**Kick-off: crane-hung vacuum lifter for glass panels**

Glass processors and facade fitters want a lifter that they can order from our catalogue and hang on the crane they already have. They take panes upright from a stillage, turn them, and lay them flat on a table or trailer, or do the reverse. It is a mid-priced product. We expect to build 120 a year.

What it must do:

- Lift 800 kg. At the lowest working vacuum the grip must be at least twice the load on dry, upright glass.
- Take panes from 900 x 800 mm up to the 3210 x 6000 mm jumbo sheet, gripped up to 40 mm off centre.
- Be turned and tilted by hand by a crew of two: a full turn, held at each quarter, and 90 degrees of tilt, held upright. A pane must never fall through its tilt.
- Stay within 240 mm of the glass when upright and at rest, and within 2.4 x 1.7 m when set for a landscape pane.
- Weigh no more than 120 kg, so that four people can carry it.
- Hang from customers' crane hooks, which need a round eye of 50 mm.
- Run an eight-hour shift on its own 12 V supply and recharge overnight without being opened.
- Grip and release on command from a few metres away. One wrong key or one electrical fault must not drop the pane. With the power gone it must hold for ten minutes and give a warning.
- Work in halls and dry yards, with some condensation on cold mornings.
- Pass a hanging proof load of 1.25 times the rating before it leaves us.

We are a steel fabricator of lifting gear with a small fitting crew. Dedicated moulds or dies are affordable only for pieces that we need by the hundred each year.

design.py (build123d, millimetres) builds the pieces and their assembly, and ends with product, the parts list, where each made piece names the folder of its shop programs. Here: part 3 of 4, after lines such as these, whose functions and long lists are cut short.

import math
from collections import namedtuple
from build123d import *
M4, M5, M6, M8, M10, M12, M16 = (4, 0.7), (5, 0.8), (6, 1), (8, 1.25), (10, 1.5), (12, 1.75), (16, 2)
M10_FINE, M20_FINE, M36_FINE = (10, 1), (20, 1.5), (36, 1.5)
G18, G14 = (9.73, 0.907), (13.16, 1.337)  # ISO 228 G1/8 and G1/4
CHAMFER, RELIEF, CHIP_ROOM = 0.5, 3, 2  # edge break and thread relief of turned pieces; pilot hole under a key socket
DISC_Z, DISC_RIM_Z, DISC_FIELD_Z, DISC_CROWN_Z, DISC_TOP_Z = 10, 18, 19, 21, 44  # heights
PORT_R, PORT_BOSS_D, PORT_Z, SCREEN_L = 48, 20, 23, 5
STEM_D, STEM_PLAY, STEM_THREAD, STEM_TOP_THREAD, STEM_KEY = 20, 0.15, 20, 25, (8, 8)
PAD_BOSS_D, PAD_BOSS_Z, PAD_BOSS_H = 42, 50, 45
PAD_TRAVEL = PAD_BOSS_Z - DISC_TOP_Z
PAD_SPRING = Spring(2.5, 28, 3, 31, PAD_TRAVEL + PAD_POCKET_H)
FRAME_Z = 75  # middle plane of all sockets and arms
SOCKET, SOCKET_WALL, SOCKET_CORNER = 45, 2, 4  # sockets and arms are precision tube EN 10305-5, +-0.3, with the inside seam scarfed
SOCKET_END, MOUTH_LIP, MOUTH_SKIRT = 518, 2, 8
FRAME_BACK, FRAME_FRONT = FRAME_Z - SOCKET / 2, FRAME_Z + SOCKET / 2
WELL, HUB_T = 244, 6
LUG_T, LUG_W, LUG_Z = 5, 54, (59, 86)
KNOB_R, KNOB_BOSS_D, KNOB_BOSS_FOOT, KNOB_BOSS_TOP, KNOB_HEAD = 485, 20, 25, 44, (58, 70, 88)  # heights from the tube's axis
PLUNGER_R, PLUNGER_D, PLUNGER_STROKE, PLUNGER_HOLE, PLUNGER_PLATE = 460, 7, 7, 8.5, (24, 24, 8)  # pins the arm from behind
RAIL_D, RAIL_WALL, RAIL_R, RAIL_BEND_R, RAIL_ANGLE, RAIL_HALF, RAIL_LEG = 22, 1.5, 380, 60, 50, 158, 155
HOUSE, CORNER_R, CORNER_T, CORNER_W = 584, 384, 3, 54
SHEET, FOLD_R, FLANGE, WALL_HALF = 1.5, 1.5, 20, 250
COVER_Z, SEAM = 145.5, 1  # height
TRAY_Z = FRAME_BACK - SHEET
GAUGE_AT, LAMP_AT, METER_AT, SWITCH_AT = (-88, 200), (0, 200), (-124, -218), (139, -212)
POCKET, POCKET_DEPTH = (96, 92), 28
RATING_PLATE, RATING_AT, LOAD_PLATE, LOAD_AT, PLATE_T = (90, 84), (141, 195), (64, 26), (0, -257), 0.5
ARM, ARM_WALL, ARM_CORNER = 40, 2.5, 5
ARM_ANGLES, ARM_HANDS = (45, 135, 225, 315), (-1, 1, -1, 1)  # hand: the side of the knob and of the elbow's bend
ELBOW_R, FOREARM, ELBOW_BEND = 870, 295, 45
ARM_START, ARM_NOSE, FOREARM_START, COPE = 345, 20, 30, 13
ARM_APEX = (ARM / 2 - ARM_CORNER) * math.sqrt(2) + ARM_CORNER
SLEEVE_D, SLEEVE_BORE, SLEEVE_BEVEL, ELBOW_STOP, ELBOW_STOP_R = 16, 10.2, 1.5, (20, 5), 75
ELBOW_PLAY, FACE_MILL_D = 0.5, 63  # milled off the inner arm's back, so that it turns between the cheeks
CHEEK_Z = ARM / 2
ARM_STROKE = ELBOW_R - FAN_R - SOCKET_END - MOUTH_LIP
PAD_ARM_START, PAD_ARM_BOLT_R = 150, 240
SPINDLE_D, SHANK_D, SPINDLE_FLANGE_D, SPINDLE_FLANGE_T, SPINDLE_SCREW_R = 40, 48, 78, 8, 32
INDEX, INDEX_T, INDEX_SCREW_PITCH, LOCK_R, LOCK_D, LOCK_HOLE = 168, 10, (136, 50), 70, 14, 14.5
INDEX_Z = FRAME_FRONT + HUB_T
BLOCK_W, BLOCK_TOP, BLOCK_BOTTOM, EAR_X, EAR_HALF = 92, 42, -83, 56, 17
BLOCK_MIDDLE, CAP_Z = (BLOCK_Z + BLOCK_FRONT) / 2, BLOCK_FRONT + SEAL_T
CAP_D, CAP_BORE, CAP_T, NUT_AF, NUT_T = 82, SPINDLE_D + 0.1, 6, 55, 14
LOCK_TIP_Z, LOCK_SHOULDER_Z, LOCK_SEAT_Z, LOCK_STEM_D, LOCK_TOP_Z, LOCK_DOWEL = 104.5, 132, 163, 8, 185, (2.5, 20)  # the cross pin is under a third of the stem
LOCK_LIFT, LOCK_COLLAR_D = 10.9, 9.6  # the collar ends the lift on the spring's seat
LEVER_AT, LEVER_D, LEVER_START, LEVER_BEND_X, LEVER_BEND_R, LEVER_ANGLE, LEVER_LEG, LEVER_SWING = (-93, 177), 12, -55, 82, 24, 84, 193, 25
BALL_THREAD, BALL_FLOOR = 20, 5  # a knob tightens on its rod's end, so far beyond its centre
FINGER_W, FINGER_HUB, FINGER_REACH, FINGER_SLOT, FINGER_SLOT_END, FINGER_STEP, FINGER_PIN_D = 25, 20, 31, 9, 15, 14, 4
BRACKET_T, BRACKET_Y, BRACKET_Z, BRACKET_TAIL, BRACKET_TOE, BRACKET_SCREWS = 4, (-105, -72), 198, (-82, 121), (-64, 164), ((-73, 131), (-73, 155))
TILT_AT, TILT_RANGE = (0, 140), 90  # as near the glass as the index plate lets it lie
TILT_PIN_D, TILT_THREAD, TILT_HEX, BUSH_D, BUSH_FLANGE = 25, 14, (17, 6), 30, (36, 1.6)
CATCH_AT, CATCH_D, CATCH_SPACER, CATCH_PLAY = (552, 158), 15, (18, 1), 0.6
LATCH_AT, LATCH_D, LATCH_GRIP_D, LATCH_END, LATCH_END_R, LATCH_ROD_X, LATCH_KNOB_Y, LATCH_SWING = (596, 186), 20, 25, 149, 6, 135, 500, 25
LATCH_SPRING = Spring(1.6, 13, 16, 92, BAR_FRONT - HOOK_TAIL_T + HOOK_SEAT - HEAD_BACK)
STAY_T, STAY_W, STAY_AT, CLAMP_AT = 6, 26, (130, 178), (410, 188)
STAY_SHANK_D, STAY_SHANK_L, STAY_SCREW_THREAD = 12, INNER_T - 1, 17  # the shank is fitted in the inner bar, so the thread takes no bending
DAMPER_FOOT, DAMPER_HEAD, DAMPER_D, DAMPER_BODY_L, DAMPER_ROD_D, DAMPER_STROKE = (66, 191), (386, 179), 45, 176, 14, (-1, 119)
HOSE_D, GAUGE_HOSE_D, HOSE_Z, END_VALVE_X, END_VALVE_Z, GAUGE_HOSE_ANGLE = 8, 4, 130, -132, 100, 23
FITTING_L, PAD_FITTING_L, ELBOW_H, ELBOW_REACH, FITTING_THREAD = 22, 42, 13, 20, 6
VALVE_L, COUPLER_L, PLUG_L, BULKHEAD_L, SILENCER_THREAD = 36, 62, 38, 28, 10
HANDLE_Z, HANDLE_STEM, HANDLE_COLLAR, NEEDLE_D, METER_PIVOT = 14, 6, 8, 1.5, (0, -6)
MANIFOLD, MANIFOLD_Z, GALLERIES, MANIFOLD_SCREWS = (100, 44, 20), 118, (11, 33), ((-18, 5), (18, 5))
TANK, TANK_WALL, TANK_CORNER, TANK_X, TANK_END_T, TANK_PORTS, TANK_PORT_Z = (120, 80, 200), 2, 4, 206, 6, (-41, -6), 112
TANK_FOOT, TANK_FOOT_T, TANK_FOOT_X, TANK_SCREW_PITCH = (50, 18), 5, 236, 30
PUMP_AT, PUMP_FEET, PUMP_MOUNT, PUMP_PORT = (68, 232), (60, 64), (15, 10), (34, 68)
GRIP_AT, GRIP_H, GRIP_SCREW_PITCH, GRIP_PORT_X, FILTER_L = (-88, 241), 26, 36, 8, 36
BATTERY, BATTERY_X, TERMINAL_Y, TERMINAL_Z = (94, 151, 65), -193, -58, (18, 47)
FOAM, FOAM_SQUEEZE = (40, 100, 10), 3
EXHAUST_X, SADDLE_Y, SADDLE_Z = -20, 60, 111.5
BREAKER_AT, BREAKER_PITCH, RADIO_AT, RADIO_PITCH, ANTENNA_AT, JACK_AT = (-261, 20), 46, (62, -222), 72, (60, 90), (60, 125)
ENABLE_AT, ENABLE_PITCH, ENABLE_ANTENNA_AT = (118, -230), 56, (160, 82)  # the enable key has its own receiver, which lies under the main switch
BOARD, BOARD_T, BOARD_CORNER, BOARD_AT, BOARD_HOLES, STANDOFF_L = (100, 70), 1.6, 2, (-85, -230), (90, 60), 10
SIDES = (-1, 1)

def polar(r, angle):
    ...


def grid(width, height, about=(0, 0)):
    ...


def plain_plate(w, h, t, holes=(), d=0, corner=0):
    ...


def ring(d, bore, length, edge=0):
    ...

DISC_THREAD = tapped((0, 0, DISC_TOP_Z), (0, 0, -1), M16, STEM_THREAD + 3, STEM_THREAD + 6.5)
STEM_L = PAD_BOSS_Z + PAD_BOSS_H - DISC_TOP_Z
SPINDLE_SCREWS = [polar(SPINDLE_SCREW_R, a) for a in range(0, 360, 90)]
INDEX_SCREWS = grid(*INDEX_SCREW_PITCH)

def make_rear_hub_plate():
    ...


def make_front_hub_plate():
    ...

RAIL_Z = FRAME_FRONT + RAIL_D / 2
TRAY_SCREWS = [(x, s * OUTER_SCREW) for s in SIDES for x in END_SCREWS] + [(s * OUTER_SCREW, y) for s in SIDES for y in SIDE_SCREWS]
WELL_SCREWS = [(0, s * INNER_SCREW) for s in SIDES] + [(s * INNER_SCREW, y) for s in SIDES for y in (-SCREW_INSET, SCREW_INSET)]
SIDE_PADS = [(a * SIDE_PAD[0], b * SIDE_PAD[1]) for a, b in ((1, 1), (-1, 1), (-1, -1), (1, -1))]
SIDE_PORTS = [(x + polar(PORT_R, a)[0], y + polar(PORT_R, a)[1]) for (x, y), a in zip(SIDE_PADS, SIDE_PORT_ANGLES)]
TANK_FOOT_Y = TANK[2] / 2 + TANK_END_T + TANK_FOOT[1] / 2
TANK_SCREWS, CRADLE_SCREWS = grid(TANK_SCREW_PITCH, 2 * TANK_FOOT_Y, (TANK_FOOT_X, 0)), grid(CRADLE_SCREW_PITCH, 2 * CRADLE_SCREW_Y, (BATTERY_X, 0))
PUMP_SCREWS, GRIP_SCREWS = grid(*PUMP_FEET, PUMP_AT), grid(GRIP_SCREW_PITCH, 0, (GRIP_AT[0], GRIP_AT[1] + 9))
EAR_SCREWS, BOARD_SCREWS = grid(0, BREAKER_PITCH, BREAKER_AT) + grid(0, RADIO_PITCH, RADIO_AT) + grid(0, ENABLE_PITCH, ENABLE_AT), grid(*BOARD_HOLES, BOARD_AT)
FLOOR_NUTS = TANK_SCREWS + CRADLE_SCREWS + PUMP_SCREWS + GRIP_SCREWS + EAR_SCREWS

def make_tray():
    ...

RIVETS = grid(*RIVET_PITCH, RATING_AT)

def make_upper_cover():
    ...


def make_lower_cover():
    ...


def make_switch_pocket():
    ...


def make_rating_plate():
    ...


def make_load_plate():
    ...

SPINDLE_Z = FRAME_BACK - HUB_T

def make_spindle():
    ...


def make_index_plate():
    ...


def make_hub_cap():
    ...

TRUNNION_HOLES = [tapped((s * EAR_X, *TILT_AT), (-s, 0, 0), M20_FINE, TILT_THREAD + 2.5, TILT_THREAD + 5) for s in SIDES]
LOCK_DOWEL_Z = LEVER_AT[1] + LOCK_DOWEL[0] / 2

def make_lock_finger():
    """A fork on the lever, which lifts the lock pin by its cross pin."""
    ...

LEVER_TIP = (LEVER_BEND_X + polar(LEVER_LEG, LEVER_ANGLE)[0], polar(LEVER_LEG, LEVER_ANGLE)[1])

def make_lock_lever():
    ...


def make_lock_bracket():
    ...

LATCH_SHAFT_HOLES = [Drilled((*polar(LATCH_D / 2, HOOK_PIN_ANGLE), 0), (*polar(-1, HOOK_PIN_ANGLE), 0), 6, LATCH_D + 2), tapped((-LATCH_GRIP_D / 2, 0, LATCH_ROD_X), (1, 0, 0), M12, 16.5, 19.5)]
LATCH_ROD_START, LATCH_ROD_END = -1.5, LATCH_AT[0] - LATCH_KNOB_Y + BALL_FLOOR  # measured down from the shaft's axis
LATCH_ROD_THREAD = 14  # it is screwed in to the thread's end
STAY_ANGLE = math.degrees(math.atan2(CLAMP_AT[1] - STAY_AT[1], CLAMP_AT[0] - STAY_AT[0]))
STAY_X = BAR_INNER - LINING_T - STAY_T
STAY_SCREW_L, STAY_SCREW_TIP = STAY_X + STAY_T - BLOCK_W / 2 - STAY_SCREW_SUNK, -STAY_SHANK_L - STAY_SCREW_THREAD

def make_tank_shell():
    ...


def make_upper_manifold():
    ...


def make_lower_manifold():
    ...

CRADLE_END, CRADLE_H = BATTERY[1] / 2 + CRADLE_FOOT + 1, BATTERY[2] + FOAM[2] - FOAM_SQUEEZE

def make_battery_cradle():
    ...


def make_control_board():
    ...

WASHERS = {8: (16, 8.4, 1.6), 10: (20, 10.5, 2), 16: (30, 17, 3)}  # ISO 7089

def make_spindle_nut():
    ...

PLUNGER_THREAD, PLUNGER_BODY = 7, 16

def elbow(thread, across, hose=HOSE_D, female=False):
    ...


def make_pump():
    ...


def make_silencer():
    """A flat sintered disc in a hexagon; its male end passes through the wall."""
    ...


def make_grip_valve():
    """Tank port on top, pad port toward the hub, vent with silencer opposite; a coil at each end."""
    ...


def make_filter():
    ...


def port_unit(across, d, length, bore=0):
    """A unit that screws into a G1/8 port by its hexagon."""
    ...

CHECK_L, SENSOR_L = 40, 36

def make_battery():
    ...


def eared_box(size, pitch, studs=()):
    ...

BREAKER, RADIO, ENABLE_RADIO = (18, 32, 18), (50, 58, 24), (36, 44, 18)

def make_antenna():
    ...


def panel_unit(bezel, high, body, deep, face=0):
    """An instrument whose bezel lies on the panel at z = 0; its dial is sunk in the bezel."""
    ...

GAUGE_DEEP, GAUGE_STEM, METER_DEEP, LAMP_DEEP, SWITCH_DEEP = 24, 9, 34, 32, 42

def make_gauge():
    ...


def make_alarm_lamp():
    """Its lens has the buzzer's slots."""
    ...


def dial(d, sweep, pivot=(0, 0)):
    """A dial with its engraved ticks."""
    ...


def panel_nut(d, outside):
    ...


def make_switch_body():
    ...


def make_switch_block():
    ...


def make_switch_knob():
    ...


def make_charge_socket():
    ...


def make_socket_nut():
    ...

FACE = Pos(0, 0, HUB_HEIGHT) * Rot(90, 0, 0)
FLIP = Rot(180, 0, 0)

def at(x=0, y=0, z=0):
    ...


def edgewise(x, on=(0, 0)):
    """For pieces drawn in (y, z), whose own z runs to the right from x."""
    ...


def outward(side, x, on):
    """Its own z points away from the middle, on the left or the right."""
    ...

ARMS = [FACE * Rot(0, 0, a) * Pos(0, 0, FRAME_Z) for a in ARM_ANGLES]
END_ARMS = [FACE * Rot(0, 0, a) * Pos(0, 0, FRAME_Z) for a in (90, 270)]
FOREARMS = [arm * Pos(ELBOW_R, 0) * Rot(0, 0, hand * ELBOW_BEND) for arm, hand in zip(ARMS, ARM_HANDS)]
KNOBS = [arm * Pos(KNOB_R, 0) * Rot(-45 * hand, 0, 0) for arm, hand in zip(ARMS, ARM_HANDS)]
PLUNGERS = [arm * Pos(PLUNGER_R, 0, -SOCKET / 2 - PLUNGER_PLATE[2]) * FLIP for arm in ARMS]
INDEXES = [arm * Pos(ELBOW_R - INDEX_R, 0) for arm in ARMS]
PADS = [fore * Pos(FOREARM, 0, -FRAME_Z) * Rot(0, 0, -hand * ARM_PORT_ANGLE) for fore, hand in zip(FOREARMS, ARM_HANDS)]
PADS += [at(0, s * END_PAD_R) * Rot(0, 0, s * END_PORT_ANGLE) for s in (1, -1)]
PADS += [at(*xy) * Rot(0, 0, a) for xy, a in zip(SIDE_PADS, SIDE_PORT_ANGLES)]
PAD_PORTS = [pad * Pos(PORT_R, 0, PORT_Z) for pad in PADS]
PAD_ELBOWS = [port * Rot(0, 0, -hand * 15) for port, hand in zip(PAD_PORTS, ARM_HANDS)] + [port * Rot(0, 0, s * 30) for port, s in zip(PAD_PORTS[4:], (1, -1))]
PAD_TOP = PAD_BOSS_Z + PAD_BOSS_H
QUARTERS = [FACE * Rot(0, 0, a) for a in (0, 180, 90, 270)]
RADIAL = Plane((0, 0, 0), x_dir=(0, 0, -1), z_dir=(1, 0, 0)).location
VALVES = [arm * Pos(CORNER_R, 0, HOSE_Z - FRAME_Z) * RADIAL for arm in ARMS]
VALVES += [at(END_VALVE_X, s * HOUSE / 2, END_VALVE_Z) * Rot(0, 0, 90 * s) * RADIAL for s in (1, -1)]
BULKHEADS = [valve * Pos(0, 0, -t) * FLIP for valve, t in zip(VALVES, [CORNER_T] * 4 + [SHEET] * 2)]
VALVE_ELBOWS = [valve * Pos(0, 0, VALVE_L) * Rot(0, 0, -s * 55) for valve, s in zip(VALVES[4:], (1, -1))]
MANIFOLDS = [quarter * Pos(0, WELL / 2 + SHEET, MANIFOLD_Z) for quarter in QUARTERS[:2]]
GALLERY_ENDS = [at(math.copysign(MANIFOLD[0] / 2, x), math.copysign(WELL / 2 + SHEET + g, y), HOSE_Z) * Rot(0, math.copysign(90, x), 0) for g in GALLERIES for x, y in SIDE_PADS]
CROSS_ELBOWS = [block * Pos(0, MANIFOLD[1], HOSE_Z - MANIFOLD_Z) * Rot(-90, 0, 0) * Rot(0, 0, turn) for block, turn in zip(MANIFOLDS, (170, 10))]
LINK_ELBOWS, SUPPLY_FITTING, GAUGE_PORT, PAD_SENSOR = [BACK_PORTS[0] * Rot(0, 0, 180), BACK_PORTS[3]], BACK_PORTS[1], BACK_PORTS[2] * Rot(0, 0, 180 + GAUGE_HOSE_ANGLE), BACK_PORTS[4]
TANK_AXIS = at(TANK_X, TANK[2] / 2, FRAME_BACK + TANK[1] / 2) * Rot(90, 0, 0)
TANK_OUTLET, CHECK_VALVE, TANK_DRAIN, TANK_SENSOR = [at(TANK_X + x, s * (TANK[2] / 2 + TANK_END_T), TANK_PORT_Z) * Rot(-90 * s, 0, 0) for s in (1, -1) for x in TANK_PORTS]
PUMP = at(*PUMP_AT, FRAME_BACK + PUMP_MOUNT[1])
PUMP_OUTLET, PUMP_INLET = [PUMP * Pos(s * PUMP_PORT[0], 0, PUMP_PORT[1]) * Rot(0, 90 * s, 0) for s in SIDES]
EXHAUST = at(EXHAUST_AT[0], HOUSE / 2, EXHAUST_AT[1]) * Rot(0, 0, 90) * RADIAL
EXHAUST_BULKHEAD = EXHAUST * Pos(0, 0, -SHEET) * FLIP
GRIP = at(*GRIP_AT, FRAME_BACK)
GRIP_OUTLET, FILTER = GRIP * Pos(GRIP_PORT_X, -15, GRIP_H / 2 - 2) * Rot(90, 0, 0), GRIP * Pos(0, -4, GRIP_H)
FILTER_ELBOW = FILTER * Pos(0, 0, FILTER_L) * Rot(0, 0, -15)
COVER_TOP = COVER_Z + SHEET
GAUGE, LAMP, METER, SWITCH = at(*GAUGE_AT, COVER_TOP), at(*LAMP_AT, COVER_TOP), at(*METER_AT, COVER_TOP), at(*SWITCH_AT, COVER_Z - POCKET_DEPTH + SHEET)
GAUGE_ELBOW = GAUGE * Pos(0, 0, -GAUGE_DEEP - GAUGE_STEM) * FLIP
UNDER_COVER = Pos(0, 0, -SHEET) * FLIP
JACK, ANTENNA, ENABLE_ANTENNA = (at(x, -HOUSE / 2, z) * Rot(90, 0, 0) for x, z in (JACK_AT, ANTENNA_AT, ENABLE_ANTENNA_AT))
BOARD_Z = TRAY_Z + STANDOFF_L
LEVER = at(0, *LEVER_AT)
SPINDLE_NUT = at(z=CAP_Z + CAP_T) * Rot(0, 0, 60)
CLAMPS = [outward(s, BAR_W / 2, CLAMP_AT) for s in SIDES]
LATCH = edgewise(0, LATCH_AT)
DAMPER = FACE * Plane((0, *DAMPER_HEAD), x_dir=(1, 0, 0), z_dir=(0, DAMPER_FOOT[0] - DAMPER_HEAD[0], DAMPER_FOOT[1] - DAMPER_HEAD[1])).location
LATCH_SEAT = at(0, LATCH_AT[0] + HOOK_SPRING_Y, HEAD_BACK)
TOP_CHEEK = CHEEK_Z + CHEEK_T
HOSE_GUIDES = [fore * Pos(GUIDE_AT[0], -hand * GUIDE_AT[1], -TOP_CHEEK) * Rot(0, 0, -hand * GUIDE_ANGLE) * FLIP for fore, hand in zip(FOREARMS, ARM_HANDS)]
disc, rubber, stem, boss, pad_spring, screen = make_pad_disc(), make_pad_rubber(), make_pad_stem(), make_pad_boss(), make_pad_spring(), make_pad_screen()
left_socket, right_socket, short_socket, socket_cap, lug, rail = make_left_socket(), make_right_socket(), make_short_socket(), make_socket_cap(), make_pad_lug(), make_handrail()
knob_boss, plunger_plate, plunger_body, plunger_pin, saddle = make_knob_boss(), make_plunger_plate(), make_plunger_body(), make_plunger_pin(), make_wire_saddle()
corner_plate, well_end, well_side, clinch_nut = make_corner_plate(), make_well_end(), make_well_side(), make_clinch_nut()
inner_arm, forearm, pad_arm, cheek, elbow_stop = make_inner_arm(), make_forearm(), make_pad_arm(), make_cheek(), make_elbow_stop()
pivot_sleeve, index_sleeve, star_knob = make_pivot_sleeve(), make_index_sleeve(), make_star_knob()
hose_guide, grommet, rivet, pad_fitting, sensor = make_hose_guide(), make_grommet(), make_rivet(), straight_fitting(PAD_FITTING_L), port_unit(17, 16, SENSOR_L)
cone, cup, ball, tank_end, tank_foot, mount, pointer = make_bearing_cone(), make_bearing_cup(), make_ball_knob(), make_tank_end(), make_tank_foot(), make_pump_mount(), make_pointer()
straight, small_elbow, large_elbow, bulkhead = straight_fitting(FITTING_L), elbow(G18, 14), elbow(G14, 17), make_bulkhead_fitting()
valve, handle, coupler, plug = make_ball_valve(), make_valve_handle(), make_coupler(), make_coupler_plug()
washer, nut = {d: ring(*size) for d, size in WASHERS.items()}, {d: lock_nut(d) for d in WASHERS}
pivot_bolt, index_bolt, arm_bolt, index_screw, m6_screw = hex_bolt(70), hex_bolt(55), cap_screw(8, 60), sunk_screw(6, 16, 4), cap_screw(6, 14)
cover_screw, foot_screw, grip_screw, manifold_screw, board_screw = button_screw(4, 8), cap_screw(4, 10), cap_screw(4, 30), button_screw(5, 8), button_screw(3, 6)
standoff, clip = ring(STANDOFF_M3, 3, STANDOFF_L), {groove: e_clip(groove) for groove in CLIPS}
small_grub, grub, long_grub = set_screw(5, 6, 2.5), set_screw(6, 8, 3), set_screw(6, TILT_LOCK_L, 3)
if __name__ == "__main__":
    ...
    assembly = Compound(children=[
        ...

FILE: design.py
        edgewise(-LOCK_DOWEL[1] / 2, (-LOCK_R, LOCK_DOWEL_Z)) * ring(LOCK_DOWEL[0], 1.5, LOCK_DOWEL[1], 0.2),  # Lock dowel-1
        LEVER * make_lock_finger(),  # Lock finger-1
        LEVER * make_lock_lever(),  # Lock lever-1
        LEVER * Pos(0, FINGER_HUB / 2, 0) * Rot(90, 0, 0) * ring(FINGER_PIN_D, 2.4, FINGER_HUB),  # Finger pin-1
        LEVER * Pos(*LEVER_TIP) * Rot(0, 0, LEVER_ANGLE) * Rot(0, 90, 0) * Pos(0, 0, -BALL_FLOOR) * ball,  # Ball knob-2
        FACE * make_lock_bracket(),  # Lock bracket-1
        *[outward(s, BLOCK_W / 2 + BRACKET_T, on) * m6_screw for s in SIDES for on in BRACKET_SCREWS],  # Bracket screw
        FACE * make_spindle(),  # Spindle-1
        *[at(*xy, SPINDLE_Z - SPINDLE_FLANGE_T) * FLIP * m6_screw for xy in SPINDLE_SCREWS],  # Spindle screw
        at(z=CAP_Z) * make_hub_cap(),  # Hub cap-1
        SPINDLE_NUT * make_spindle_nut(),  # Spindle nut-1
        SPINDLE_NUT * Pos(0, -M36_FINE[0] / 2 - 8, NUT_T / 2) * Rot(90, 0, 0) * grub,  # Nut set screw-1
        at(z=INDEX_Z) * make_index_plate(),  # Index plate-1
        *[at(*xy, INDEX_Z + INDEX_T) * index_screw for xy in INDEX_SCREWS],  # Index screw
        at(z=SPINDLE_Z) * make_rear_hub_plate(),  # Rear hub plate-1
        at(z=FRAME_FRONT) * make_front_hub_plate(),  # Front hub plate-1
        *[arm * right_socket for arm in ARMS[::2]],  # Right socket
        *[arm * left_socket for arm in ARMS[1::2]],  # Left socket
        *[arm * short_socket for arm in END_ARMS],  # Short socket
        *[place * Pos(0, 0, KNOB_BOSS_FOOT) * knob_boss for place in KNOBS],  # Knob boss
        *[place * Pos(0, 0, -PLUNGER_PLATE[2]) * plunger_plate for place in PLUNGERS],  # Plunger plate
        *[arm * Pos(SOCKET_END - MOUTH_SKIRT, 0) * RADIAL * socket_cap for arm in ARMS],  # Socket cap
        *[at(*xy, z) * Rot(0, 0, a - 90 * hand) * lug for xy, a, hand in zip(SIDE_PADS, ARM_ANGLES, ARM_HANDS) for z in LUG_Z],  # Pad lug
        *[pad * Pos(0, 0, PAD_BOSS_Z) * boss for pad in PADS[6:]],  # Frame boss
        *[quarter * Pos(0, RAIL_R, RAIL_Z) * rail for quarter in QUARTERS],  # Handrail
        at(z=TRAY_Z) * make_tray(),  # Tray-1
        *[arm * Pos(CORNER_R - CORNER_T, 0, (COVER_Z + FRAME_FRONT) / 2 - FRAME_Z) * Plane.YZ.location * corner_plate for arm in ARMS],  # Corner plate
        *[quarter * Pos(0, WELL / 2, FRAME_FRONT) * well_end for quarter in QUARTERS[:2]],  # Well end
        *[quarter * Pos(0, WELL / 2, FRAME_FRONT) * well_side for quarter in QUARTERS[2:]],  # Well side
        *[at(*xy, COVER_Z - SHEET) * FLIP * clinch_nut for xy in TRAY_SCREWS + WELL_SCREWS],  # Cover nut
        *[at(*xy, TRAY_Z) * FLIP * clinch_nut for xy in FLOOR_NUTS],  # Floor nut
        *[at(*xy, TRAY_Z) * standoff for xy in BOARD_SCREWS],  # Standoff
        *[at(*xy, TRAY_Z) * grommet for xy in SIDE_PORTS],  # Grommet
        at(z=COVER_Z) * make_upper_cover(),  # Upper cover-1
        at(z=COVER_Z) * make_lower_cover(),  # Lower cover-1
        at(*SWITCH_AT, COVER_Z - POCKET_DEPTH) * make_switch_pocket(),  # Switch pocket-1
        at(*RATING_AT, COVER_TOP) * make_rating_plate(),  # Rating plate-1
        *[at(*xy, COVER_TOP + PLATE_T) * rivet for xy in RIVETS],  # Plate rivet
        at(*LOAD_AT, COVER_TOP) * make_load_plate(),  # Load plate-1
        *[at(*xy, COVER_TOP) * cover_screw for xy in TRAY_SCREWS + WELL_SCREWS],  # Cover screw
        *[arm * pad_arm for arm in END_ARMS],  # Pad arm
        *[pad * Pos(0, 0, PAD_BOSS_Z) * boss for pad in PADS[4:6]],  # Pad arm boss
        *[arm * Pos(PAD_ARM_BOLT_R, 0, SOCKET / 2) * arm_bolt for arm in END_ARMS],  # Pad arm bolt
        *[at(0, s * PAD_ARM_BOLT_R, TRAY_Z) * FLIP * washer[8] for s in (1, -1)],  # Pad arm washer

        *[at(0, s * PAD_ARM_BOLT_R, TRAY_Z - WASHERS[8][2]) * FLIP * nut[8] for s in (1, -1)],  # Pad arm nut
        *[place * star_knob for place in KNOBS],  # Star knob
        *[place * plunger_body for place in PLUNGERS],  # Plunger body
        *[place * plunger_pin for place in PLUNGERS],  # Plunger pin
        *[arm * inner_arm for arm in ARMS],  # Inner arm
        *[fore * Pos(0, 0, ELBOW_PLAY - ARM / 2) * pivot_sleeve for fore in FOREARMS],  # Pivot sleeve
        *[place * Pos(0, 0, ELBOW_PLAY - ARM / 2) * index_sleeve for place in INDEXES],  # Index sleeve
        *[fore * forearm for fore in FOREARMS],  # Forearm
        *[fore * Pos(0, 0, z) * cheek for z in (CHEEK_Z, -TOP_CHEEK) for fore in FOREARMS],  # Cheek
        *[fore * Rot(0, 0, s * ELBOW_BEND) * Pos(-ELBOW_STOP_R, -s * ARM / 2) * Rot(90 * s, 0, 0) * elbow_stop for s in SIDES for fore in FOREARMS],  # Elbow stop
        *[place * hose_guide for place in HOSE_GUIDES],  # Hose guide
        *[pad * Pos(0, 0, PAD_BOSS_Z) * boss for pad in PADS[:4]],  # Forearm boss
        *[fore * Pos(0, 0, TOP_CHEEK + WASHERS[10][2]) * pivot_bolt for fore in FOREARMS],  # Pivot bolt
        *[place * Pos(0, 0, TOP_CHEEK + WASHERS[10][2]) * index_bolt for place in INDEXES],  # Index bolt
        *[place * Pos(0, 0, TOP_CHEEK) * washer[10] for place in FOREARMS + [fore * FLIP for fore in FOREARMS] + INDEXES],  # Elbow washer
        *[fore * FLIP * Pos(0, 0, TOP_CHEEK + WASHERS[10][2]) * nut[10] for fore in FOREARMS],  # Pivot nut
        *[pad * disc for pad in PADS],  # Pad disc
        *[pad * rubber for pad in PADS],  # Pad rubber
        *[pad * Pos(PORT_R, 0, DISC_Z) * screen for pad in PADS],  # Pad screen
        *[pad * Pos(0, 0, DISC_TOP_Z) * stem for pad in PADS],  # Pad stem
        *[pad * Pos(0, 0, DISC_TOP_Z) * pad_spring for pad in PADS],  # Pad spring
        *[pad * Pos(0, 0, PAD_TOP) * washer[16] for pad in PADS],  # Stem washer
        *[pad * Pos(0, 0, PAD_TOP + WASHERS[16][2]) * nut[16] for pad in PADS],  # Stem nut
        *[place * small_elbow for place in PAD_ELBOWS],  # Pad elbow
        *[place * pad_fitting for place in PAD_PORTS[6:]],  # Pad fitting
        *[place * valve for place in VALVES],  # Shut-off valve
        *[place * handle for place in VALVES],  # Valve handle
        *[place * bulkhead for place in [*BULKHEADS, EXHAUST_BULKHEAD]],  # Bulkhead fitting
        *[place * Pos(0, 0, VALVE_L) * coupler for place in VALVES[:4]],  # Coupler
        *[place * Pos(0, 0, VALVE_L + COUPLER_L) * plug for place in VALVES[:4]],  # Coupler plug
        *[place * large_elbow for place in VALVE_ELBOWS],  # Valve elbow
        MANIFOLDS[0] * make_upper_manifold(),  # Upper manifold-1
        MANIFOLDS[1] * make_lower_manifold(),  # Lower manifold-1
        *[block * Pos(x, -SHEET, z) * Rot(90, 0, 0) * manifold_screw for block in MANIFOLDS for x, z in MANIFOLD_SCREWS],  # Manifold screw
        *[place * straight for place in [*GALLERY_ENDS, SUPPLY_FITTING, TANK_OUTLET, PUMP_INLET, GRIP_OUTLET, PUMP_OUTLET]],  # Straight fitting
        *[place * small_elbow for place in [*CROSS_ELBOWS, *LINK_ELBOWS, FILTER_ELBOW]],  # Elbow fitting
        GAUGE_PORT * elbow(G18, 14, GAUGE_HOSE_D),  # Gauge port elbow-1
        TANK_AXIS * make_tank_shell(),  # Tank shell-1
        *[TANK_AXIS * Pos(0, 0, z) * tank_end for z in (-TANK_END_T, TANK[2])],  # Tank end
        *[at(TANK_FOOT_X, s * TANK_FOOT_Y, FRAME_BACK) * tank_foot for s in (1, -1)],  # Tank foot
        *[at(*xy, FRAME_BACK + TANK_FOOT_T) * foot_screw for xy in TANK_SCREWS],  # Tank screw
        CHECK_VALVE * port_unit(15, 14, CHECK_L, 5),  # Check valve-1
        *[place * sensor for place in (TANK_SENSOR, PAD_SENSOR)],  # Vacuum sensor
        TANK_DRAIN * port_unit(14, 10, 5),  # Drain plug-1
        PUMP * make_pump(),  # Pump-1
        EXHAUST * make_silencer(),  # Silencer-1
        *[at(*xy, FRAME_BACK) * mount for xy in PUMP_SCREWS],  # Pump mount
        *[at(*xy, FRAME_BACK + PUMP_MOUNT[1] + 3) * cover_screw for xy in PUMP_SCREWS],  # Pump screw
        GRIP * make_grip_valve(),  # Grip valve-1
        *[at(*xy, FRAME_BACK + GRIP_H) * grip_screw for xy in GRIP_SCREWS],  # Grip valve screw
        FILTER * make_filter(),  # Filter-1
        at(BATTERY_X, 0, FRAME_BACK) * make_battery(),  # Battery-1
        at(BATTERY_X, 0, FRAME_BACK) * make_battery_cradle(),  # Battery cradle-1
        at(BATTERY_X, 0, FRAME_BACK + CRADLE_H - FOAM[2]) * plain_plate(*FOAM),  # Battery foam-1
        *[at(*xy, FRAME_BACK + SHEET) * cover_screw for xy in CRADLE_SCREWS],  # Cradle screw
        at(*BREAKER_AT, FRAME_BACK) * eared_box(BREAKER, BREAKER_PITCH, (-8, 8)),  # Breaker-1
        at(*RADIO_AT, FRAME_BACK) * eared_box(RADIO, RADIO_PITCH),  # Radio receiver-1
        at(*ENABLE_AT, FRAME_BACK) * eared_box(ENABLE_RADIO, ENABLE_PITCH),  # Enable receiver-1
        *[at(*xy, FRAME_BACK + 2) * cover_screw for xy in EAR_SCREWS],  # Ear screw
        ANTENNA * make_antenna(),  # Antenna-1
        ANTENNA * UNDER_COVER * panel_nut(10, 16),  # Antenna nut-1
        ENABLE_ANTENNA * make_antenna(),  # Enable antenna-1
        ENABLE_ANTENNA * UNDER_COVER * panel_nut(10, 16),  # Antenna nut-2
        at(*BOARD_AT, BOARD_Z) * make_control_board(),  # Control board-1
        *[at(*xy, BOARD_Z + BOARD_T) * board_screw for xy in BOARD_SCREWS],  # Board screw
        *[at(x, y, SADDLE_Z) * Rot(0, math.copysign(90, x), 0) * saddle for x, y in grid(WELL + 2 * SHEET, 2 * SADDLE_Y)],  # Wire saddle
        JACK * make_charge_socket(),  # Charge socket-1
        JACK * UNDER_COVER * make_socket_nut(),  # Socket nut-1
        GAUGE * make_gauge(),  # Vacuum gauge-1
        GAUGE * Pos(0, 0, 2.5) * dial(39, 270),  # Gauge dial-1
        GAUGE * Pos(0, 0, 3.5) * Rot(0, 0, -45) * pointer,  # Gauge pointer-1
        GAUGE * UNDER_COVER * panel_nut(40, 48),  # Gauge ring-1
        GAUGE_ELBOW * elbow(G18, 14, GAUGE_HOSE_D, female=True),  # Gauge elbow-1
        LAMP * make_alarm_lamp(),  # Alarm lamp-1
        LAMP * UNDER_COVER * panel_nut(22, 30),  # Lamp ring-1
        METER * panel_unit(59, 5, 52, METER_DEEP, 46),  # Battery meter-1
        METER * Pos(0, 0, 2.5) * dial(46, 100, METER_PIVOT),  # Meter dial-1
        METER * Pos(*METER_PIVOT, 3.5) * Rot(0, 0, 85) * pointer,  # Meter pointer-1
        METER * UNDER_COVER * panel_nut(52, 60),  # Meter ring-1
        SWITCH * make_switch_body(),  # Switch front-1
        SWITCH * Pos(0, 0, 4) * Rot(0, 0, 40) * make_switch_knob(),  # Switch knob-1
        SWITCH * Pos(0, 0, -SHEET) * make_switch_block(),  # Main switch-1
    ])

    def spot(place, x=0, y=0, z=0):
        return [round(v, 3) for v in (place * Pos(x, y, z)).position]

    def way(place, x=0, y=0, z=1):
        return [round(v, 6) for v in ((place * Pos(x, y, z)).position - place.position).normalized()]

    def each(piece, last, first=1):
        return [f"{piece}-{n}" for n in range(first, last + 1)]

    def made(material, finish, *names, **more):
        return {name: {"folder": name.lower().replace(" ", "_"), "material": material, "finish": finish, **more} for name in names}

    def bought(name, finish, grams, *threads, **more):
        return {"bought": name, "finish": finish, "grams": grams, **({"threads": list(threads)} if threads else {}), **more}

    def standard(name, *pieces, finish="zinc steel"):
        return {piece: {"bought": name, "finish": finish} for piece in pieces}

    def thread(male, size, start, end):
        start, end = (p if isinstance(p, tuple) else (0, 0, p) for p in (start, end))
        return {"male": male, "d": size[0], "pitch": size[1], "from": list(start), "to": list(end)}

    def bore_thread(hole):
        return thread(False, hole.thread, hole.at, tuple(a + w * hole.thread_depth for a, w in zip(hole.at, hole.way)))

    YELLOW, ZINC, GOLD, NICKEL, BLACK, RED = "#f5cd10 paint", "zinc steel", "#a3945a zinc steel", "chrome", "black plastic", "#d02018 plastic"  # GOLD is yellow passivated zinc
    S235, S355, DC01, C45, CRMO, FREE = "mild steel S235", "structural steel S355", "steel DC01", "steel C45", "alloy steel 42CrMo4", "free-cutting steel 11SMnPb30"
    PORT = thread(True, G18, 0, -FITTING_THREAD)
    BEARING, DAMPER_UNIT = "taper roller bearing 32008 X, 40 x 68 x 19", "hydraulic damper, 45 body, 120 stroke, 319 closed, 25 kN in tension, adjustable, free return"
    LEVER_UNIT = "adjustable clamp lever 63, M8"
    VALVE_UNIT, SWITCH_UNIT, PLUNGER_UNIT = "mini ball valve G1/4", "rotary main switch 25 A, 22 mm mount", "sprung indexing plunger M10x1, 7 mm pin"
    GAUGE_UNIT, METER_UNIT, COUPLING = "panel vacuum gauge 40 mm, 0 to -1 bar, G1/8", "battery meter 12 V, 52 mm", "self-sealing quick coupling DN7.2"
    pieces = {
        **made(S355, YELLOW, "Side bar", "Bar boss", "Tie", "Front head plate", "Rear head plate", "Eye plate", "Inner bar", "Inner tie", "Inner strap",
               "Rear hub plate", "Front hub plate", "Left socket", "Right socket", "Short socket", "Knob boss", "Plunger plate", "Pad lug", "Frame boss"),
        **made(S355, YELLOW, "Tilt block", threads=[bore_thread(hole) for hole in TRUNNION_HOLES]),
        **made(S235, YELLOW, "Handrail", "Corner plate", "Catch spacer"),
        **made(S235, ZINC, "Hose guide"),
        **made(DC01, YELLOW, "Tray", "Well end", "Well side", "Upper cover", "Lower cover", "Switch pocket"),
        **made(S355, ZINC, "Inner arm", "Forearm", "Cheek", "Elbow stop", "Pivot sleeve", "Index sleeve", "Stay"),
        **made(S355, ZINC, "Forearm boss", folder="arm_boss"),
        **made(S355, GOLD, "Pad arm boss", folder="arm_boss"),
        **made(S355, GOLD, "Pad arm", "Index plate"),
        **made(S235, GOLD, "Lock bracket", "Latch spacer"),
        **made(CRMO, ZINC, "Lock lever"),
        **made(DC01, ZINC, "Battery cradle"),
        **made(S235, "dark grey paint", "Tank shell", "Tank end", "Tank foot"),
        **made(C45, GOLD, "Latch hook", "Latch rod"),
        **made(C45, GOLD, "Latch shaft", threads=[bore_thread(LATCH_SHAFT_HOLES[1])]),
        **made(C45, GOLD, "Pad stem", threads=[thread(True, M16, -RELIEF, -STEM_THREAD), thread(True, M16, STEM_L + RELIEF, STEM_L + STEM_TOP_THREAD)]),
        **made(C45, ZINC, "Clamp stud"),
        **made(C45, "blackened steel", "Stop rod", "Lock finger"),
        **made(FREE, ZINC, "Hub cap"),
        **made(CRMO, GOLD, "Spindle"),
        **made(CRMO, ZINC, "Tilt pin", threads=[thread(True, M20_FINE, -RELIEF, -TILT_THREAD)]),
        **made(CRMO, ZINC, "Stay screw", threads=[thread(True, M10, -STAY_SHANK_L - RELIEF, STAY_SCREW_TIP)]),
        **made(CRMO, "blackened steel", "Lock pin", "Catch pin", "Damper head pin", "Damper foot pin"),
        **made("phosphor bronze", "bronze", "Tilt bush"),
        **made("spring steel", "steel", "Pad spring", "Lock spring", "Latch spring"),
        **made("aluminium A356", "aluminium", "Pad disc", threads=[bore_thread(DISC_THREAD)]),
        **made("rubber EPDM", "black rubber", "Pad rubber"),
        **made("aluminium 6061-T6", "aluminium", "Upper manifold", "Lower manifold"),
        **made("aluminium 5052-H32", "aluminium", "Rating plate", "Load plate"),
        **made("PVC", RED, "Socket cap"),
        **made("FR4", "green plastic", "Control board"),
        **standard("ISO4762 M6x14", "Bracket screw", "Spindle screw"),
        **standard("ISO4762 M8x60", "Pad arm bolt"),
        **standard("ISO4762 M4x10", "Tank screw"),
        **standard("ISO4762 M4x30", "Grip valve screw"),
        **standard("ISO7380 M4x8", "Cover screw", finish=GOLD),
        **standard("ISO7380 M4x8", "Pump screw", "Cradle screw", "Ear screw"),
        **standard("ISO7380 M5x8", "Manifold screw"),
        **standard("ISO7380 M3x6", "Board screw"),
        **standard("ISO10642 M6x16", "Index screw", finish=GOLD),
        **standard("ISO4017 M10x70", "Pivot bolt", finish=GOLD),
        **standard("ISO4017 M10x55", "Index bolt", finish=GOLD),
        **standard("ISO7380 M6x50", "Spring guide"),
        **standard("ISO4026 M6x8", "Nut set screw", "Head pin screw"),
        **standard("ISO4026 M6x16", "Pin set screw"),
        **standard("ISO4026 M5x6", "Foot pin screw"),
        **standard("ISO7040 M8", "Pad arm nut"),
        **standard("ISO7040 M10", "Pivot nut", "Stay nut", finish=GOLD),
        **standard("ISO7040 M16", "Stem nut", finish=GOLD),
        **standard("ISO7089 M8", "Pad arm washer"),
        **standard("ISO7089 M10", "Elbow washer", "Stay washer", finish=GOLD),
        **standard("ISO7089 M16", "Stem washer"),
        **standard("DIN6799 8", "Stop rod clip"),
        **standard("DIN6799 12", "Catch pin clip"),
        **standard("RIVET 2x2", "Plate rivet", finish="aluminium"),
        **standard("CLINCH M4", "Cover nut", "Floor nut"),
        **standard("STANDOFF M3x10", "Standoff"),
        **standard("JACK 5.5x2.1", "Charge socket", finish=BLACK),
        "Socket nut": bought("panel nut M8x1", NICKEL, 1, thread(False, (8, 1), 0, 2)),
        "Hook pin": bought("spring pin ISO 8752 6 x 30", "blackened steel", 4),
        "Finger pin": bought("spring pin ISO 8752 4 x 20", "blackened steel", 1.2),
        "Lock dowel": bought("spring pin ISO 8752 2.5 x 20", "blackened steel", 0.5),
        "Spindle nut": bought("lock nut M36x1.5 with radial locking thread", ZINC, 170, thread(False, M36_FINE, 0, NUT_T), thread(False, M6, (0, -NUT_AF / 2, NUT_T / 2), (0, -M36_FINE[0] / 2, NUT_T / 2))),
        "Bearing cone": bought(BEARING, "steel", 180),
        "Bearing cup": bought(BEARING, "steel", 90),
        "Bearing seal": bought("Nilos ring 32008 XAV", ZINC, 6),
        "Catch roller": bought("yoke roller NATR 15 PP, 15 x 35 x 19", "steel", 100),
        "Latch bush": bought("PTFE-lined wrapped bush 20 x 23 x 10", "steel", 7),
        "Friction washer": bought("friction washer 10.2 x 22 x 1, brake lining", "dark grey plastic", 0.6),
        "Grommet": bought("grommet 18 x 24 x 1.5, EPDM", "black rubber", 3, material="rubber"),
        "Grease nipple": bought("grease nipple DIN 71412 M6 with cap", RED, 3, thread(True, M6, 0, -5)),
        "Ball knob": bought("ball knob DIN 319 40 M12", BLACK, 42, thread(False, M12, BALL_FLOOR - BALL_THREAD, BALL_FLOOR)),
        "Star knob": bought("star knob DIN 6336 50, steel screw M10 x 32", BLACK, 65, thread(True, M10, ARM_APEX, KNOB_HEAD[0])),
        "Plunger body": bought(PLUNGER_UNIT, ZINC, 10, thread(True, M10_FINE, 0, -PLUNGER_THREAD)),
        "Plunger pin": bought(PLUNGER_UNIT, BLACK, 14),
        "Clamp lever": bought(LEVER_UNIT, "#f0561d paint", 68, thread(False, M8, 0, 17)),
        "Lever screw": bought(LEVER_UNIT, "blackened steel", 2),
        "Damper body": bought(DAMPER_UNIT, YELLOW, 1100),
        "Damper rod": bought(DAMPER_UNIT, "chrome", 650),
        "Pad screen": bought("screw-in screen G1/8", "brass", 2, thread(True, G18, 0, SCREEN_L)),
        **{name: bought("push-in elbow G1/8, 8 mm hose", NICKEL, 16, PORT) for name in ("Pad elbow", "Elbow fitting")},
        "Straight fitting": bought("push-in fitting G1/8, 8 mm hose", NICKEL, 12, PORT),
        "Pad fitting": bought("extended push-in fitting G1/8, 8 mm hose", NICKEL, 28, PORT),
        "Gauge port elbow": bought("push-in elbow G1/8, 4 mm hose", NICKEL, 14, PORT),
        "Valve elbow": bought("push-in elbow G1/4, 8 mm hose", NICKEL, 22, thread(True, G14, 0, -FITTING_THREAD)),
        "Gauge elbow": bought("push-in elbow G1/8 female, 4 mm hose", NICKEL, 14, thread(False, G18, 0, FITTING_THREAD)),
        "Bulkhead fitting": bought("push-in fitting G1/4 female, 8 mm hose", NICKEL, 20, thread(False, G14, 0, 11.5)),
        "Shut-off valve": bought(VALVE_UNIT, NICKEL, 65, thread(True, G14, 0, -12), thread(False, G14, VALVE_L, VALVE_L - 10)),
        "Valve handle": bought(VALVE_UNIT, RED, 3),
        "Coupler": bought(COUPLING, NICKEL, 85, thread(True, G14, 0, -8)),
        "Coupler plug": bought(COUPLING, NICKEL, 30),
        "Check valve": bought("check valve G1/8, 8 mm hose", NICKEL, 25, PORT),
        "Drain plug": bought("sealing plug G1/8", "brass", 8, PORT),
        "Vacuum sensor": bought("vacuum transmitter 0 to -1 bar, 5 V 0.05 W, G1/8", "stainless steel", 40, PORT),
        "Filter": bought("vacuum line filter G1/8 with screw-on bowl", "brass", 90, PORT, thread(False, G18, FILTER_L, FILTER_L - 7)),
        "Grip valve": bought("bistable 3/2 solenoid vacuum valve G1/8, 12 V 3 W", "aluminium", 210, thread(False, G18, (0, -4, GRIP_H), (0, -4, GRIP_H - 7)),
                             thread(False, G18, (GRIP_PORT_X, -15, GRIP_H / 2 - 2), (GRIP_PORT_X, -8, GRIP_H / 2 - 2))),
        "Pump": bought("diaphragm vacuum pump 12 V 48 W, 30 L/min", "aluminium", 1100,
                       *[thread(False, G18, (s * PUMP_PORT[0], 0, PUMP_PORT[1]), (s * (PUMP_PORT[0] - 8), 0, PUMP_PORT[1])) for s in SIDES]),
        "Silencer": bought("flat exhaust silencer G1/4", "brass", 9, thread(True, G14, 0, -SILENCER_THREAD)),
        "Pump mount": bought("vibration mount 15 x 10, M4", "black rubber", 5, thread(True, M4, 0, -6), thread(False, M4, PUMP_MOUNT[1], PUMP_MOUNT[1] - 6)),
        "Battery": bought("sealed lead-acid battery 12 V 9 Ah", "dark grey plastic", 2600),
        "Battery foam": bought("self-adhesive foam pad 40 x 100 x 10", "black rubber", 5, material="foam"),
        "Wire saddle": bought("self-adhesive wire saddle 25 x 17", "white plastic", 2),
        "Breaker": bought("circuit breaker 12 V 10 A", BLACK, 30),
        "Radio receiver": bought("two-channel radio relay receiver 433 MHz, 12 V 0.2 W, sold with its hand transmitter", BLACK, 60),
        "Enable receiver": bought("one-channel radio relay receiver 868 MHz, 12 V 0.2 W, sold with its hand transmitter", BLACK, 40),
        "Antenna": bought("puck antenna 433 MHz", BLACK, 20, thread(True, (10, 1), 0, -9)),
        "Enable antenna": bought("puck antenna 868 MHz", BLACK, 20, thread(True, (10, 1), 0, -9)),
        "Antenna nut": bought("panel nut M10x1", NICKEL, 4, thread(False, (10, 1), 0, 6)),
        "Vacuum gauge": bought(GAUGE_UNIT, "dark grey paint", 60, thread(True, (40, 1), 0, -12), thread(True, G18, -GAUGE_DEEP - GAUGE_STEM, -GAUGE_DEEP - GAUGE_STEM - FITTING_THREAD)),
        "Gauge dial": bought(GAUGE_UNIT, "white plastic", 2),
        "Gauge pointer": bought(GAUGE_UNIT, BLACK, 0.1),
        "Gauge ring": bought("panel ring M40x1", BLACK, 4, thread(False, (40, 1), 0, 6)),
        "Battery meter": bought(METER_UNIT, BLACK, 70, thread(True, (52, 1.5), 0, -12)),
        "Meter dial": bought(METER_UNIT, "dark grey plastic", 2),
        "Meter pointer": bought(METER_UNIT, "white plastic", 0.1),
        "Meter ring": bought("panel ring M52x1.5", BLACK, 5, thread(False, (52, 1.5), 0, 6)),
        "Alarm lamp": bought("flashing lamp with buzzer 12 V 0.5 W, 22 mm mount", "#6e1512 plastic", 20, thread(True, (22, 1.5), 0, -12)),
        "Lamp ring": bought("panel ring M22x1.5", BLACK, 2, thread(False, (22, 1.5), 0, 6)),
        "Main switch": bought(SWITCH_UNIT, BLACK, 80, thread(False, (22, 1.5), 0, -10)),
        "Switch front": bought(SWITCH_UNIT, "#f0b80c plastic", 20, thread(True, (22, 1.5), 0, -10)),
        "Switch knob": bought(SWITCH_UNIT, RED, 12),
    }
    pieces["Latch rod"]["threads"] = [thread(True, M12, 0, LATCH_ROD_THREAD), thread(True, M12, LATCH_ROD_END - LATCH_ROD_START - BALL_THREAD - 2, LATCH_ROD_END - LATCH_ROD_START)]

    ARM_NAMES, SIDE_NAMES, FOUR = ("upper right", "upper left", "lower left", "lower right"), ("left", "right"), range(1, 5)
    PAD_NAMES = [f"{name} arm pad" for name in ARM_NAMES] + ["top pad", "bottom pad"] + [f"{name} body pad" for name in ARM_NAMES]
    PAD_BOSSES = each("Forearm boss", 4) + each("Pad arm boss", 2) + each("Frame boss", 4)
    PAD_CARRIERS = [f"{name} forearm" for name in ARM_NAMES] + ["frame"] * 6
    PAD_PORT_COPIES = each("Pad elbow", 6) + each("Pad fitting", 4)
    COUNTS = {"Spindle screw": 4, "Index screw": 4, "Left socket": 2, "Right socket": 2, "Short socket": 2, "Knob boss": 4, "Socket cap": 4, "Pad lug": 8, "Frame boss": 4, "Handrail": 4, "Corner plate": 4, "Well end": 2,
              "Well side": 2, "Cover nut": 20, "Floor nut": len(FLOOR_NUTS), "Standoff": 4, "Cover screw": 20, "Pad arm": 2, "Pad arm boss": 2, "Pad arm bolt": 2, "Pad arm washer": 2, "Pad arm nut": 2,
              "Shut-off valve": 6, "Bulkhead fitting": 7, "Coupler": 4, "Coupler plug": 4, "Valve elbow": 2, "Manifold screw": 4, "Straight fitting": 13, "Elbow fitting": 5,
              "Plunger plate": 4, "Plunger body": 4, "Wire saddle": 4, "Grommet": 4, "Plate rivet": 4, "Vacuum sensor": 2, "Bearing seal": 2,
              "Tank end": 2, "Tank foot": 2, "Tank screw": 4, "Pump mount": 4, "Pump screw": 4, "Grip valve screw": 2, "Cradle screw": 4, "Ear screw": 6, "Board screw": 4, "Bearing cone": 2, "Antenna nut": 2}
    SINGLES = ["Spindle", "Hub cap", "Spindle nut", "Nut set screw", "Index plate", "Rear hub plate", "Front hub plate", "Tray", "Upper cover", "Lower cover", "Switch pocket", "Rating plate", "Load plate",
               "Upper manifold", "Lower manifold", "Tank shell", "Check valve", "Gauge port elbow", "Drain plug", "Pump", "Silencer", "Grip valve", "Filter", "Battery", "Battery cradle", "Battery foam", "Breaker", "Radio receiver",
               "Antenna", "Enable receiver", "Enable antenna", "Control board", "Charge socket", "Socket nut", "Vacuum gauge", "Gauge dial", "Gauge pointer", "Gauge ring", "Gauge elbow", "Alarm lamp", "Lamp ring",
               "Battery meter", "Meter dial", "Meter pointer", "Meter ring", "Switch front", "Main switch"]
    bodies = {
        "lift bar": ["Eye plate-1"],
        "tilt frame": ["Tilt block-1", "Inner tie-1", "Inner strap-1", "Catch pin-1", "Grease nipple-1", "Lock bracket-1", "Lock spring-1", "Damper head pin-1", *each("Bracket screw", 4),
                       *[copy for piece in ("Inner bar", "Tilt pin", "Pin set screw", "Bearing cup", "Stay screw", "Stay washer", "Stay nut", "Head pin screw", "Catch spacer", "Catch pin clip")
                         for copy in each(piece, 2)]],
        "catch roller": ["Catch roller-1"],
        "frame": [f"{piece}-1" for piece in SINGLES] + [copy for piece, count in COUNTS.items() for copy in each(piece, count)],
        "latch": ["Latch shaft-1", "Latch hook-1", "Latch spacer-1", "Hook pin-1", "Latch rod-1", "Ball knob-1"],
        "lock lever": ["Lock lever-1", "Lock finger-1", "Finger pin-1", "Ball knob-2"],
        "lock pin": ["Lock pin-1", "Lock dowel-1"],
        "damper body": ["Damper body-1"],
        "damper rod": ["Damper rod-1"],
        "main switch": ["Switch knob-1"],
    }
    ACROSS, NORMAL = way(FACE, 1, 0, 0), way(FACE)
    CLAMP_TURN, KNOB_TURN, INDEX_TURN = 45, 360, 38 * 360  # to free what they hold
    CLAMP_OFF, KNOB_OFF = 11 * 360, 13 * 360  # to take them off

    def joint(name, kind, on, moves, place, axis, span=None, **more):
        return {"name": name, "type": kind, "on": on, "moves": moves, "at": spot(place), "axis": axis, **({"range": span} if span else {}), **more}

    joints = [
        joint("tilt", "hinge", "lift bar", "tilt frame", at(0, *TILT_AT), way(FACE, -1, 0, 0), [0, TILT_RANGE], holds_by=["Latch hook-1", "Catch roller-1"],
              after={"latch": LATCH_SWING, "left clamp": CLAMP_TURN, "right clamp": CLAMP_TURN}),
        joint("rotation", "hinge", "tilt frame", "frame", at(z=BLOCK_MIDDLE), NORMAL, holds_by=["Lock pin-1", "Index plate-1"], after={"lock lever": LEVER_SWING}),
        joint("latch", "hinge", "lift bar", "latch", LATCH, way(FACE, -1, 0, 0), [0, LATCH_SWING]),
        joint("catch roller", "hinge", "tilt frame", "catch roller", at(0, *CATCH_AT), ACROSS),
        joint("lock lever", "hinge", "tilt frame", "lock lever", LEVER, ACROSS, [0, LEVER_SWING], holds_by="hand"),
        joint("lock pin", "slide", "tilt frame", "lock pin", at(0, -LOCK_R, LOCK_SHOULDER_Z), NORMAL, [0, LOCK_LIFT]),
        joint("damper swing", "hinge", "tilt frame", "damper body", DAMPER, ACROSS),
        joint("damper stroke", "slide", "damper body", "damper rod", DAMPER, way(DAMPER), list(DAMPER_STROKE)),
        joint("main switch", "hinge", "frame", "main switch", SWITCH, NORMAL, [0, 90], holds_by=["Switch knob-1", "Switch front-1"]),
    ]
    stops = [{"joint": "tilt", "at": 0, "between": ["Inner bar-1", "Tie-2"]}, {"joint": "tilt", "at": TILT_RANGE, "between": ["Stay-1", "Clamp stud-1"]},
             {"joint": "latch", "at": 0, "between": ["Latch hook-1", "Front head plate-1"]}, {"joint": "latch", "at": LATCH_SWING, "between": ["Latch hook-1", "Stop rod-1"]},
             {"joint": "lock lever", "at": 0, "between": ["Lock finger-1", "Tilt block-1"]}, {"joint": "lock pin", "at": LOCK_LIFT, "between": ["Lock pin-1", "Tilt block-1"]}]  # this ends the lever's swing too
    loops = [{"between": ["damper rod", "lift bar"], "at": spot(FACE, 0, *DAMPER_FOOT), "axis": ACROSS}]
    springs = [{"copy": "Lock spring-1", "from": ["lock pin", spot(FACE, 0, -LOCK_R, LOCK_SHOULDER_Z)], "to": ["tilt frame", spot(FACE, 0, -LOCK_R, LOCK_SEAT_Z)]},
               {"copy": "Latch spring-1", "from": ["lift bar", spot(LATCH_SEAT)], "to": ["latch", spot(LATCH_SEAT, z=LATCH_SPRING.fitted)]}]
    for n, (name, s, clamp) in enumerate(zip(SIDE_NAMES, SIDES, CLAMPS), 1):
        bodies |= {f"{name} stay": [f"Stay-{n}"], f"{name} clamp": [f"Clamp lever-{n}", f"Lever screw-{n}"]}
        joints += [joint(f"{name} stay", "hinge", "tilt frame", f"{name} stay", outward(s, STAY_X + STAY_T / 2, STAY_AT), ACROSS),
                   joint(f"{name} clamp", "screw", "lift bar", f"{name} clamp", clamp, way(clamp), [0, CLAMP_OFF], pitch=M8[1], comes_out=True)]
        loops += [{"between": [f"{name} stay", "lift bar"], "type": "slot", "at": spot(outward(s, STAY_X + STAY_T / 2, CLAMP_AT)), "axis": ACROSS, "along": way(FACE, 0, *polar(1, STAY_ANGLE))}]
    for n, name, arm, fore, knob, plunger, index, hand in zip(FOUR, ARM_NAMES, ARMS, FOREARMS, KNOBS, PLUNGERS, INDEXES, ARM_HANDS):
        bodies |= {f"{name} knob": [f"Star knob-{n}"], f"{name} plunger": [f"Plunger pin-{n}"],
                   f"{name} arm": [f"Inner arm-{n}", f"Pivot sleeve-{n}", f"Index sleeve-{n}"], f"{name} index": [f"Index bolt-{n}", f"Elbow washer-{n + 8}"],
                   f"{name} forearm": [f"{piece}-{n}" for piece in ("Forearm", "Forearm boss", "Hose guide", "Pivot bolt", "Pivot nut")] + [f"{piece}-{k}" for piece in ("Cheek", "Elbow stop", "Elbow washer") for k in (n, n + 4)]}
        joints += [joint(f"{name} knob", "screw", "frame", f"{name} knob", knob * Pos(0, 0, KNOB_BOSS_TOP), way(knob), [0, KNOB_OFF], pitch=M10[1], comes_out=True),
                   joint(f"{name} plunger", "slide", "frame", f"{name} plunger", plunger, way(plunger), [0, PLUNGER_STROKE], holds_by=[f"Plunger pin-{n}", f"Plunger body-{n}"]),
                   joint(f"{name} slide", "slide", "frame", f"{name} arm", arm * Pos(SOCKET_END, 0), way(arm, 1, 0, 0), [-ARM_STROKE, SOCKET_END + MOUTH_LIP - ARM_START], comes_out=True,  # with its hose uncoupled
                         after={f"{name} knob": KNOB_TURN, f"{name} plunger": PLUNGER_STROKE}, holds_by=[f"Plunger pin-{n}", f"Inner arm-{n}"]),
                   joint(f"{name} index", "screw", f"{name} arm", f"{name} index", index, NORMAL, [0, INDEX_TURN], pitch=M10[1], comes_out=True),
                   joint(f"{name} elbow", "hinge", f"{name} arm", f"{name} forearm", fore, way(fore, 0, 0, -hand), [0, 2 * ELBOW_BEND], after={f"{name} index": INDEX_TURN}, holds_by=[f"Index bolt-{n}", f"Cheek-{n}"])]
        bent, other = (n, n + 4) if hand > 0 else (n + 4, n)
        stops += [{"joint": f"{name} slide", "at": -ARM_STROKE, "between": [f"Cheek-{n}", f"Socket cap-{n}"]},
                  {"joint": f"{name} elbow", "at": 0, "between": [f"Elbow stop-{bent}", f"Inner arm-{n}"]}, {"joint": f"{name} elbow", "at": 2 * ELBOW_BEND, "between": [f"Elbow stop-{other}", f"Inner arm-{n}"]}]
    for n, (name, place) in enumerate(zip(PAD_NAMES, VALVES), 1):
        bodies[f"{name} valve"] = [f"Valve handle-{n}"]
        joints += [joint(f"{name} valve", "hinge", "frame", f"{name} valve", place * Pos(0, -10, HANDLE_Z), way(place, 0, -1, 0), [0, 90], holds_by=[f"Valve handle-{n}", f"Shut-off valve-{n}"])]

    for n, (name, pad, carrier, seat, port) in enumerate(zip(PAD_NAMES, PADS, PAD_CARRIERS, PAD_BOSSES, PAD_PORT_COPIES), 1):
        bodies[name] = [f"{piece}-{n}" for piece in ("Pad disc", "Pad rubber", "Pad screen", "Pad stem", "Stem washer", "Stem nut")] + [port]
        bodies[carrier].append(f"Pad spring-{n}")
        joints += [joint(name, "slide", carrier, name, pad * Pos(0, 0, FRAME_Z), NORMAL, [0, PAD_TRAVEL])]  # the stem also turns, as far as its grommet or its free hose lets it
        stops += [{"joint": name, "at": 0, "between": [f"Stem washer-{n}", seat]}, {"joint": name, "at": PAD_TRAVEL, "between": [f"Pad disc-{n}", seat]}]
        springs += [{"copy": f"Pad spring-{n}", "from": [name, spot(pad, z=DISC_TOP_Z)], "to": [carrier, spot(pad, z=DISC_TOP_Z + PAD_SPRING.fitted)]}]

    def joined(kind, firsts, seconds):
        """Each of the first copies to its partner, or to the one copy named."""
        return [[a, b, kind] for a, b in zip(firsts, seconds if isinstance(seconds, list) else [seconds] * len(firsts))]

    SOCKETS, BARS, INNER_BARS = ["Right socket-1", "Left socket-1", "Right socket-2", "Left socket-2"], each("Side bar", 2), each("Inner bar", 2)
    LUG_SEATS = [n for n in FOUR for _ in LUG_Z]
    COVER_NUT_SEATS = ["Tray-1"] * len(TRAY_SCREWS) + ["Well end-2", "Well end-1", "Well side-1", "Well side-1", "Well side-2", "Well side-2"]
    # The ball knobs, and screws without a lock nut or set screw, go in with thread locker, except the elbows' index bolts; pipe threads go in with sealant
    joins = [  # all welds are MIG
        *[join for plate in ("Tie-1", "Tie-2", "Front head plate-1", "Rear head plate-1") for join in joined("weld", BARS, plate)],
        *joined("weld", ["Front head plate-1", "Rear head plate-1"], "Eye plate-1"), *joined("weld", each("Bar boss", 2), BARS),
        *[join for across in ("Tilt block-1", "Inner tie-1", "Inner strap-1") for join in joined("weld", INNER_BARS, across)],
        *[join for plate in ("Rear hub plate-1", "Front hub plate-1") for join in joined("weld", SOCKETS + each("Short socket", 2), plate)],
        *joined("weld", each("Pad lug", 8), [SOCKETS[n - 1] for n in LUG_SEATS]), *joined("weld", each("Pad lug", 8), [f"Frame boss-{n}" for n in LUG_SEATS]),
        *joined("weld", each("Knob boss", 4), SOCKETS), *joined("weld", each("Plunger plate", 4), SOCKETS), *joined("weld", each("Corner plate", 4), SOCKETS), *joined("weld", SOCKETS, "Tray-1"),
        *joined("weld", each("Handrail", 4) * 2, [SOCKETS[n - 1] for n in (1, 3, 2, 4, 2, 4, 3, 1)]), *joined("weld", each("Well end", 2) + each("Well side", 2), "Front hub plate-1"),
        *joined("weld", each("Pad arm boss", 2), each("Pad arm", 2)), *joined("weld", each("Forearm boss", 4), each("Forearm", 4)), *joined("weld", each("Cheek", 8), each("Forearm", 4) * 2),
        *joined("weld", each("Elbow stop", 8) * 2, each("Cheek", 4) * 2 + each("Cheek", 8, 5) * 2), *joined("weld", each("Pivot sleeve", 4) + each("Index sleeve", 4), each("Inner arm", 4) * 2),
        *joined("weld", each("Hose guide", 4), each("Cheek", 8, 5)), *joined("weld", each("Tank end", 2), "Tank shell-1"), *joined("weld", each("Tank foot", 2), each("Tank end", 2)), ["Switch pocket-1", "Lower cover-1", "weld"],
        *joined("press", each("Tilt bush", 2) * 2, BARS + each("Bar boss", 2)), *joined("press", each("Bearing cup", 2), "Tilt block-1"), ["Bearing cone-1", "Spindle-1", "press"],
        *joined("press", each("Latch bush", 2), BARS),
        *joined("press", each("Cover nut", 20), COVER_NUT_SEATS), *joined("press", each("Floor nut", len(FLOOR_NUTS)) + each("Standoff", 4), "Tray-1"),
        *joined("press", ["Latch hook-1", "Latch shaft-1"], "Hook pin-1"), *joined("press", ["Lock finger-1", "Lock lever-1"], "Finger pin-1"), ["Lock dowel-1", "Lock pin-1", "press"],
        *joined("snap", each("Pad rubber", 10), each("Pad disc", 10)), *joined("snap", each("Grommet", 4), "Tray-1"),
        *joined("glue", each("Socket cap", 4), SOCKETS), ["Load plate-1", "Lower cover-1", "glue"],
        *joined("glue", each("Wire saddle", 4), each("Well side", 2) * 2), ["Battery foam-1", "Battery cradle-1", "glue"],
        ["Gauge dial-1", "Vacuum gauge-1", "glue"], ["Meter dial-1", "Battery meter-1", "glue"], ["Gauge pointer-1", "Gauge dial-1", "press"], ["Meter pointer-1", "Meter dial-1", "press"],
    ]

    def put(copies, direction=None, travel=40):
        return {"put": copies if isinstance(copies, list) else [copies], **({"from": direction, "travel": travel} if direction else {})}

    def steer(copies, *moves):
        return {"put": copies if isinstance(copies, list) else [copies], "path": [[x, -z, y] for x, y, z in moves]}

    def one_by_one(copies, places, travel=30):
        return [put(copy, way(place), travel) for copy, place in zip(copies, places)]

    def group(name, *steps):
        return {"group": name, "steps": list(steps)}

    FRONT, BACK, RIGHT, LEFT, ABOVE, BELOW = (way(FACE, *v) for v in ((0, 0, 1), (0, 0, -1), (1, 0, 0), (-1, 0, 0), (0, 1, 0), (0, -1, 0)))
    OUT = [way(arm, 1, 0, 0) for arm in ARMS]

    def both_sides(piece, travel):
        return [put(f"{piece}-1", LEFT, travel), put(f"{piece}-2", RIGHT, travel)]

    def fit_pad(n):
        return [group(f"pad {n}", put(f"Pad disc-{n}"), put(f"Pad screen-{n}", BACK, 10), put(f"Pad rubber-{n}", BACK, 30), put(PAD_PORT_COPIES[n - 1], FRONT, 30), put(f"Pad stem-{n}", FRONT, 30), put(f"Pad spring-{n}", FRONT, 90)),
                put(f"@pad {n}", BACK, 100), put(f"Stem washer-{n}", FRONT, 70), put(f"Stem nut-{n}", FRONT, 70)]

    def fit_arm(n):
        fore = FOREARMS[n - 1]
        return [group(f"arm {n}",
                      put(f"Inner arm-{n}"), put([f"Pivot sleeve-{n}", f"Index sleeve-{n}"], FRONT, 50),
                      group(f"forearm {n}", put(f"Forearm-{n}"), put(f"Forearm boss-{n}", way(fore, 1, 0, 0)), put(f"Cheek-{n + 4}", BACK), put([f"Elbow stop-{n}", f"Elbow stop-{n + 4}"], FRONT, 50), put(f"Cheek-{n}", FRONT),
                            put(f"Hose guide-{n}", BACK)),
                      put(f"@forearm {n}", OUT[n - 1], 150), put([f"Elbow washer-{n}", f"Elbow washer-{n + 8}"], FRONT, 10), put([f"Pivot bolt-{n}", f"Index bolt-{n}"], FRONT, 80),
                      put(f"Elbow washer-{n + 4}", BACK, 30), put(f"Pivot nut-{n}", BACK, 30), *fit_pad(n)),
                put(f"@arm {n}", OUT[n - 1], 200), put(f"Star knob-{n}", way(KNOBS[n - 1])), put([f"Plunger body-{n}", f"Plunger pin-{n}"], BACK, 20)]

    order = [
        # The frame is welded, bored and coated; a drift is drawn through each socket after welding
        put("Rear hub plate-1"), put(SOCKETS + each("Short socket", 2), FRONT, 60), put("Front hub plate-1", FRONT), put(each("Frame boss", 4), FRONT, 60),
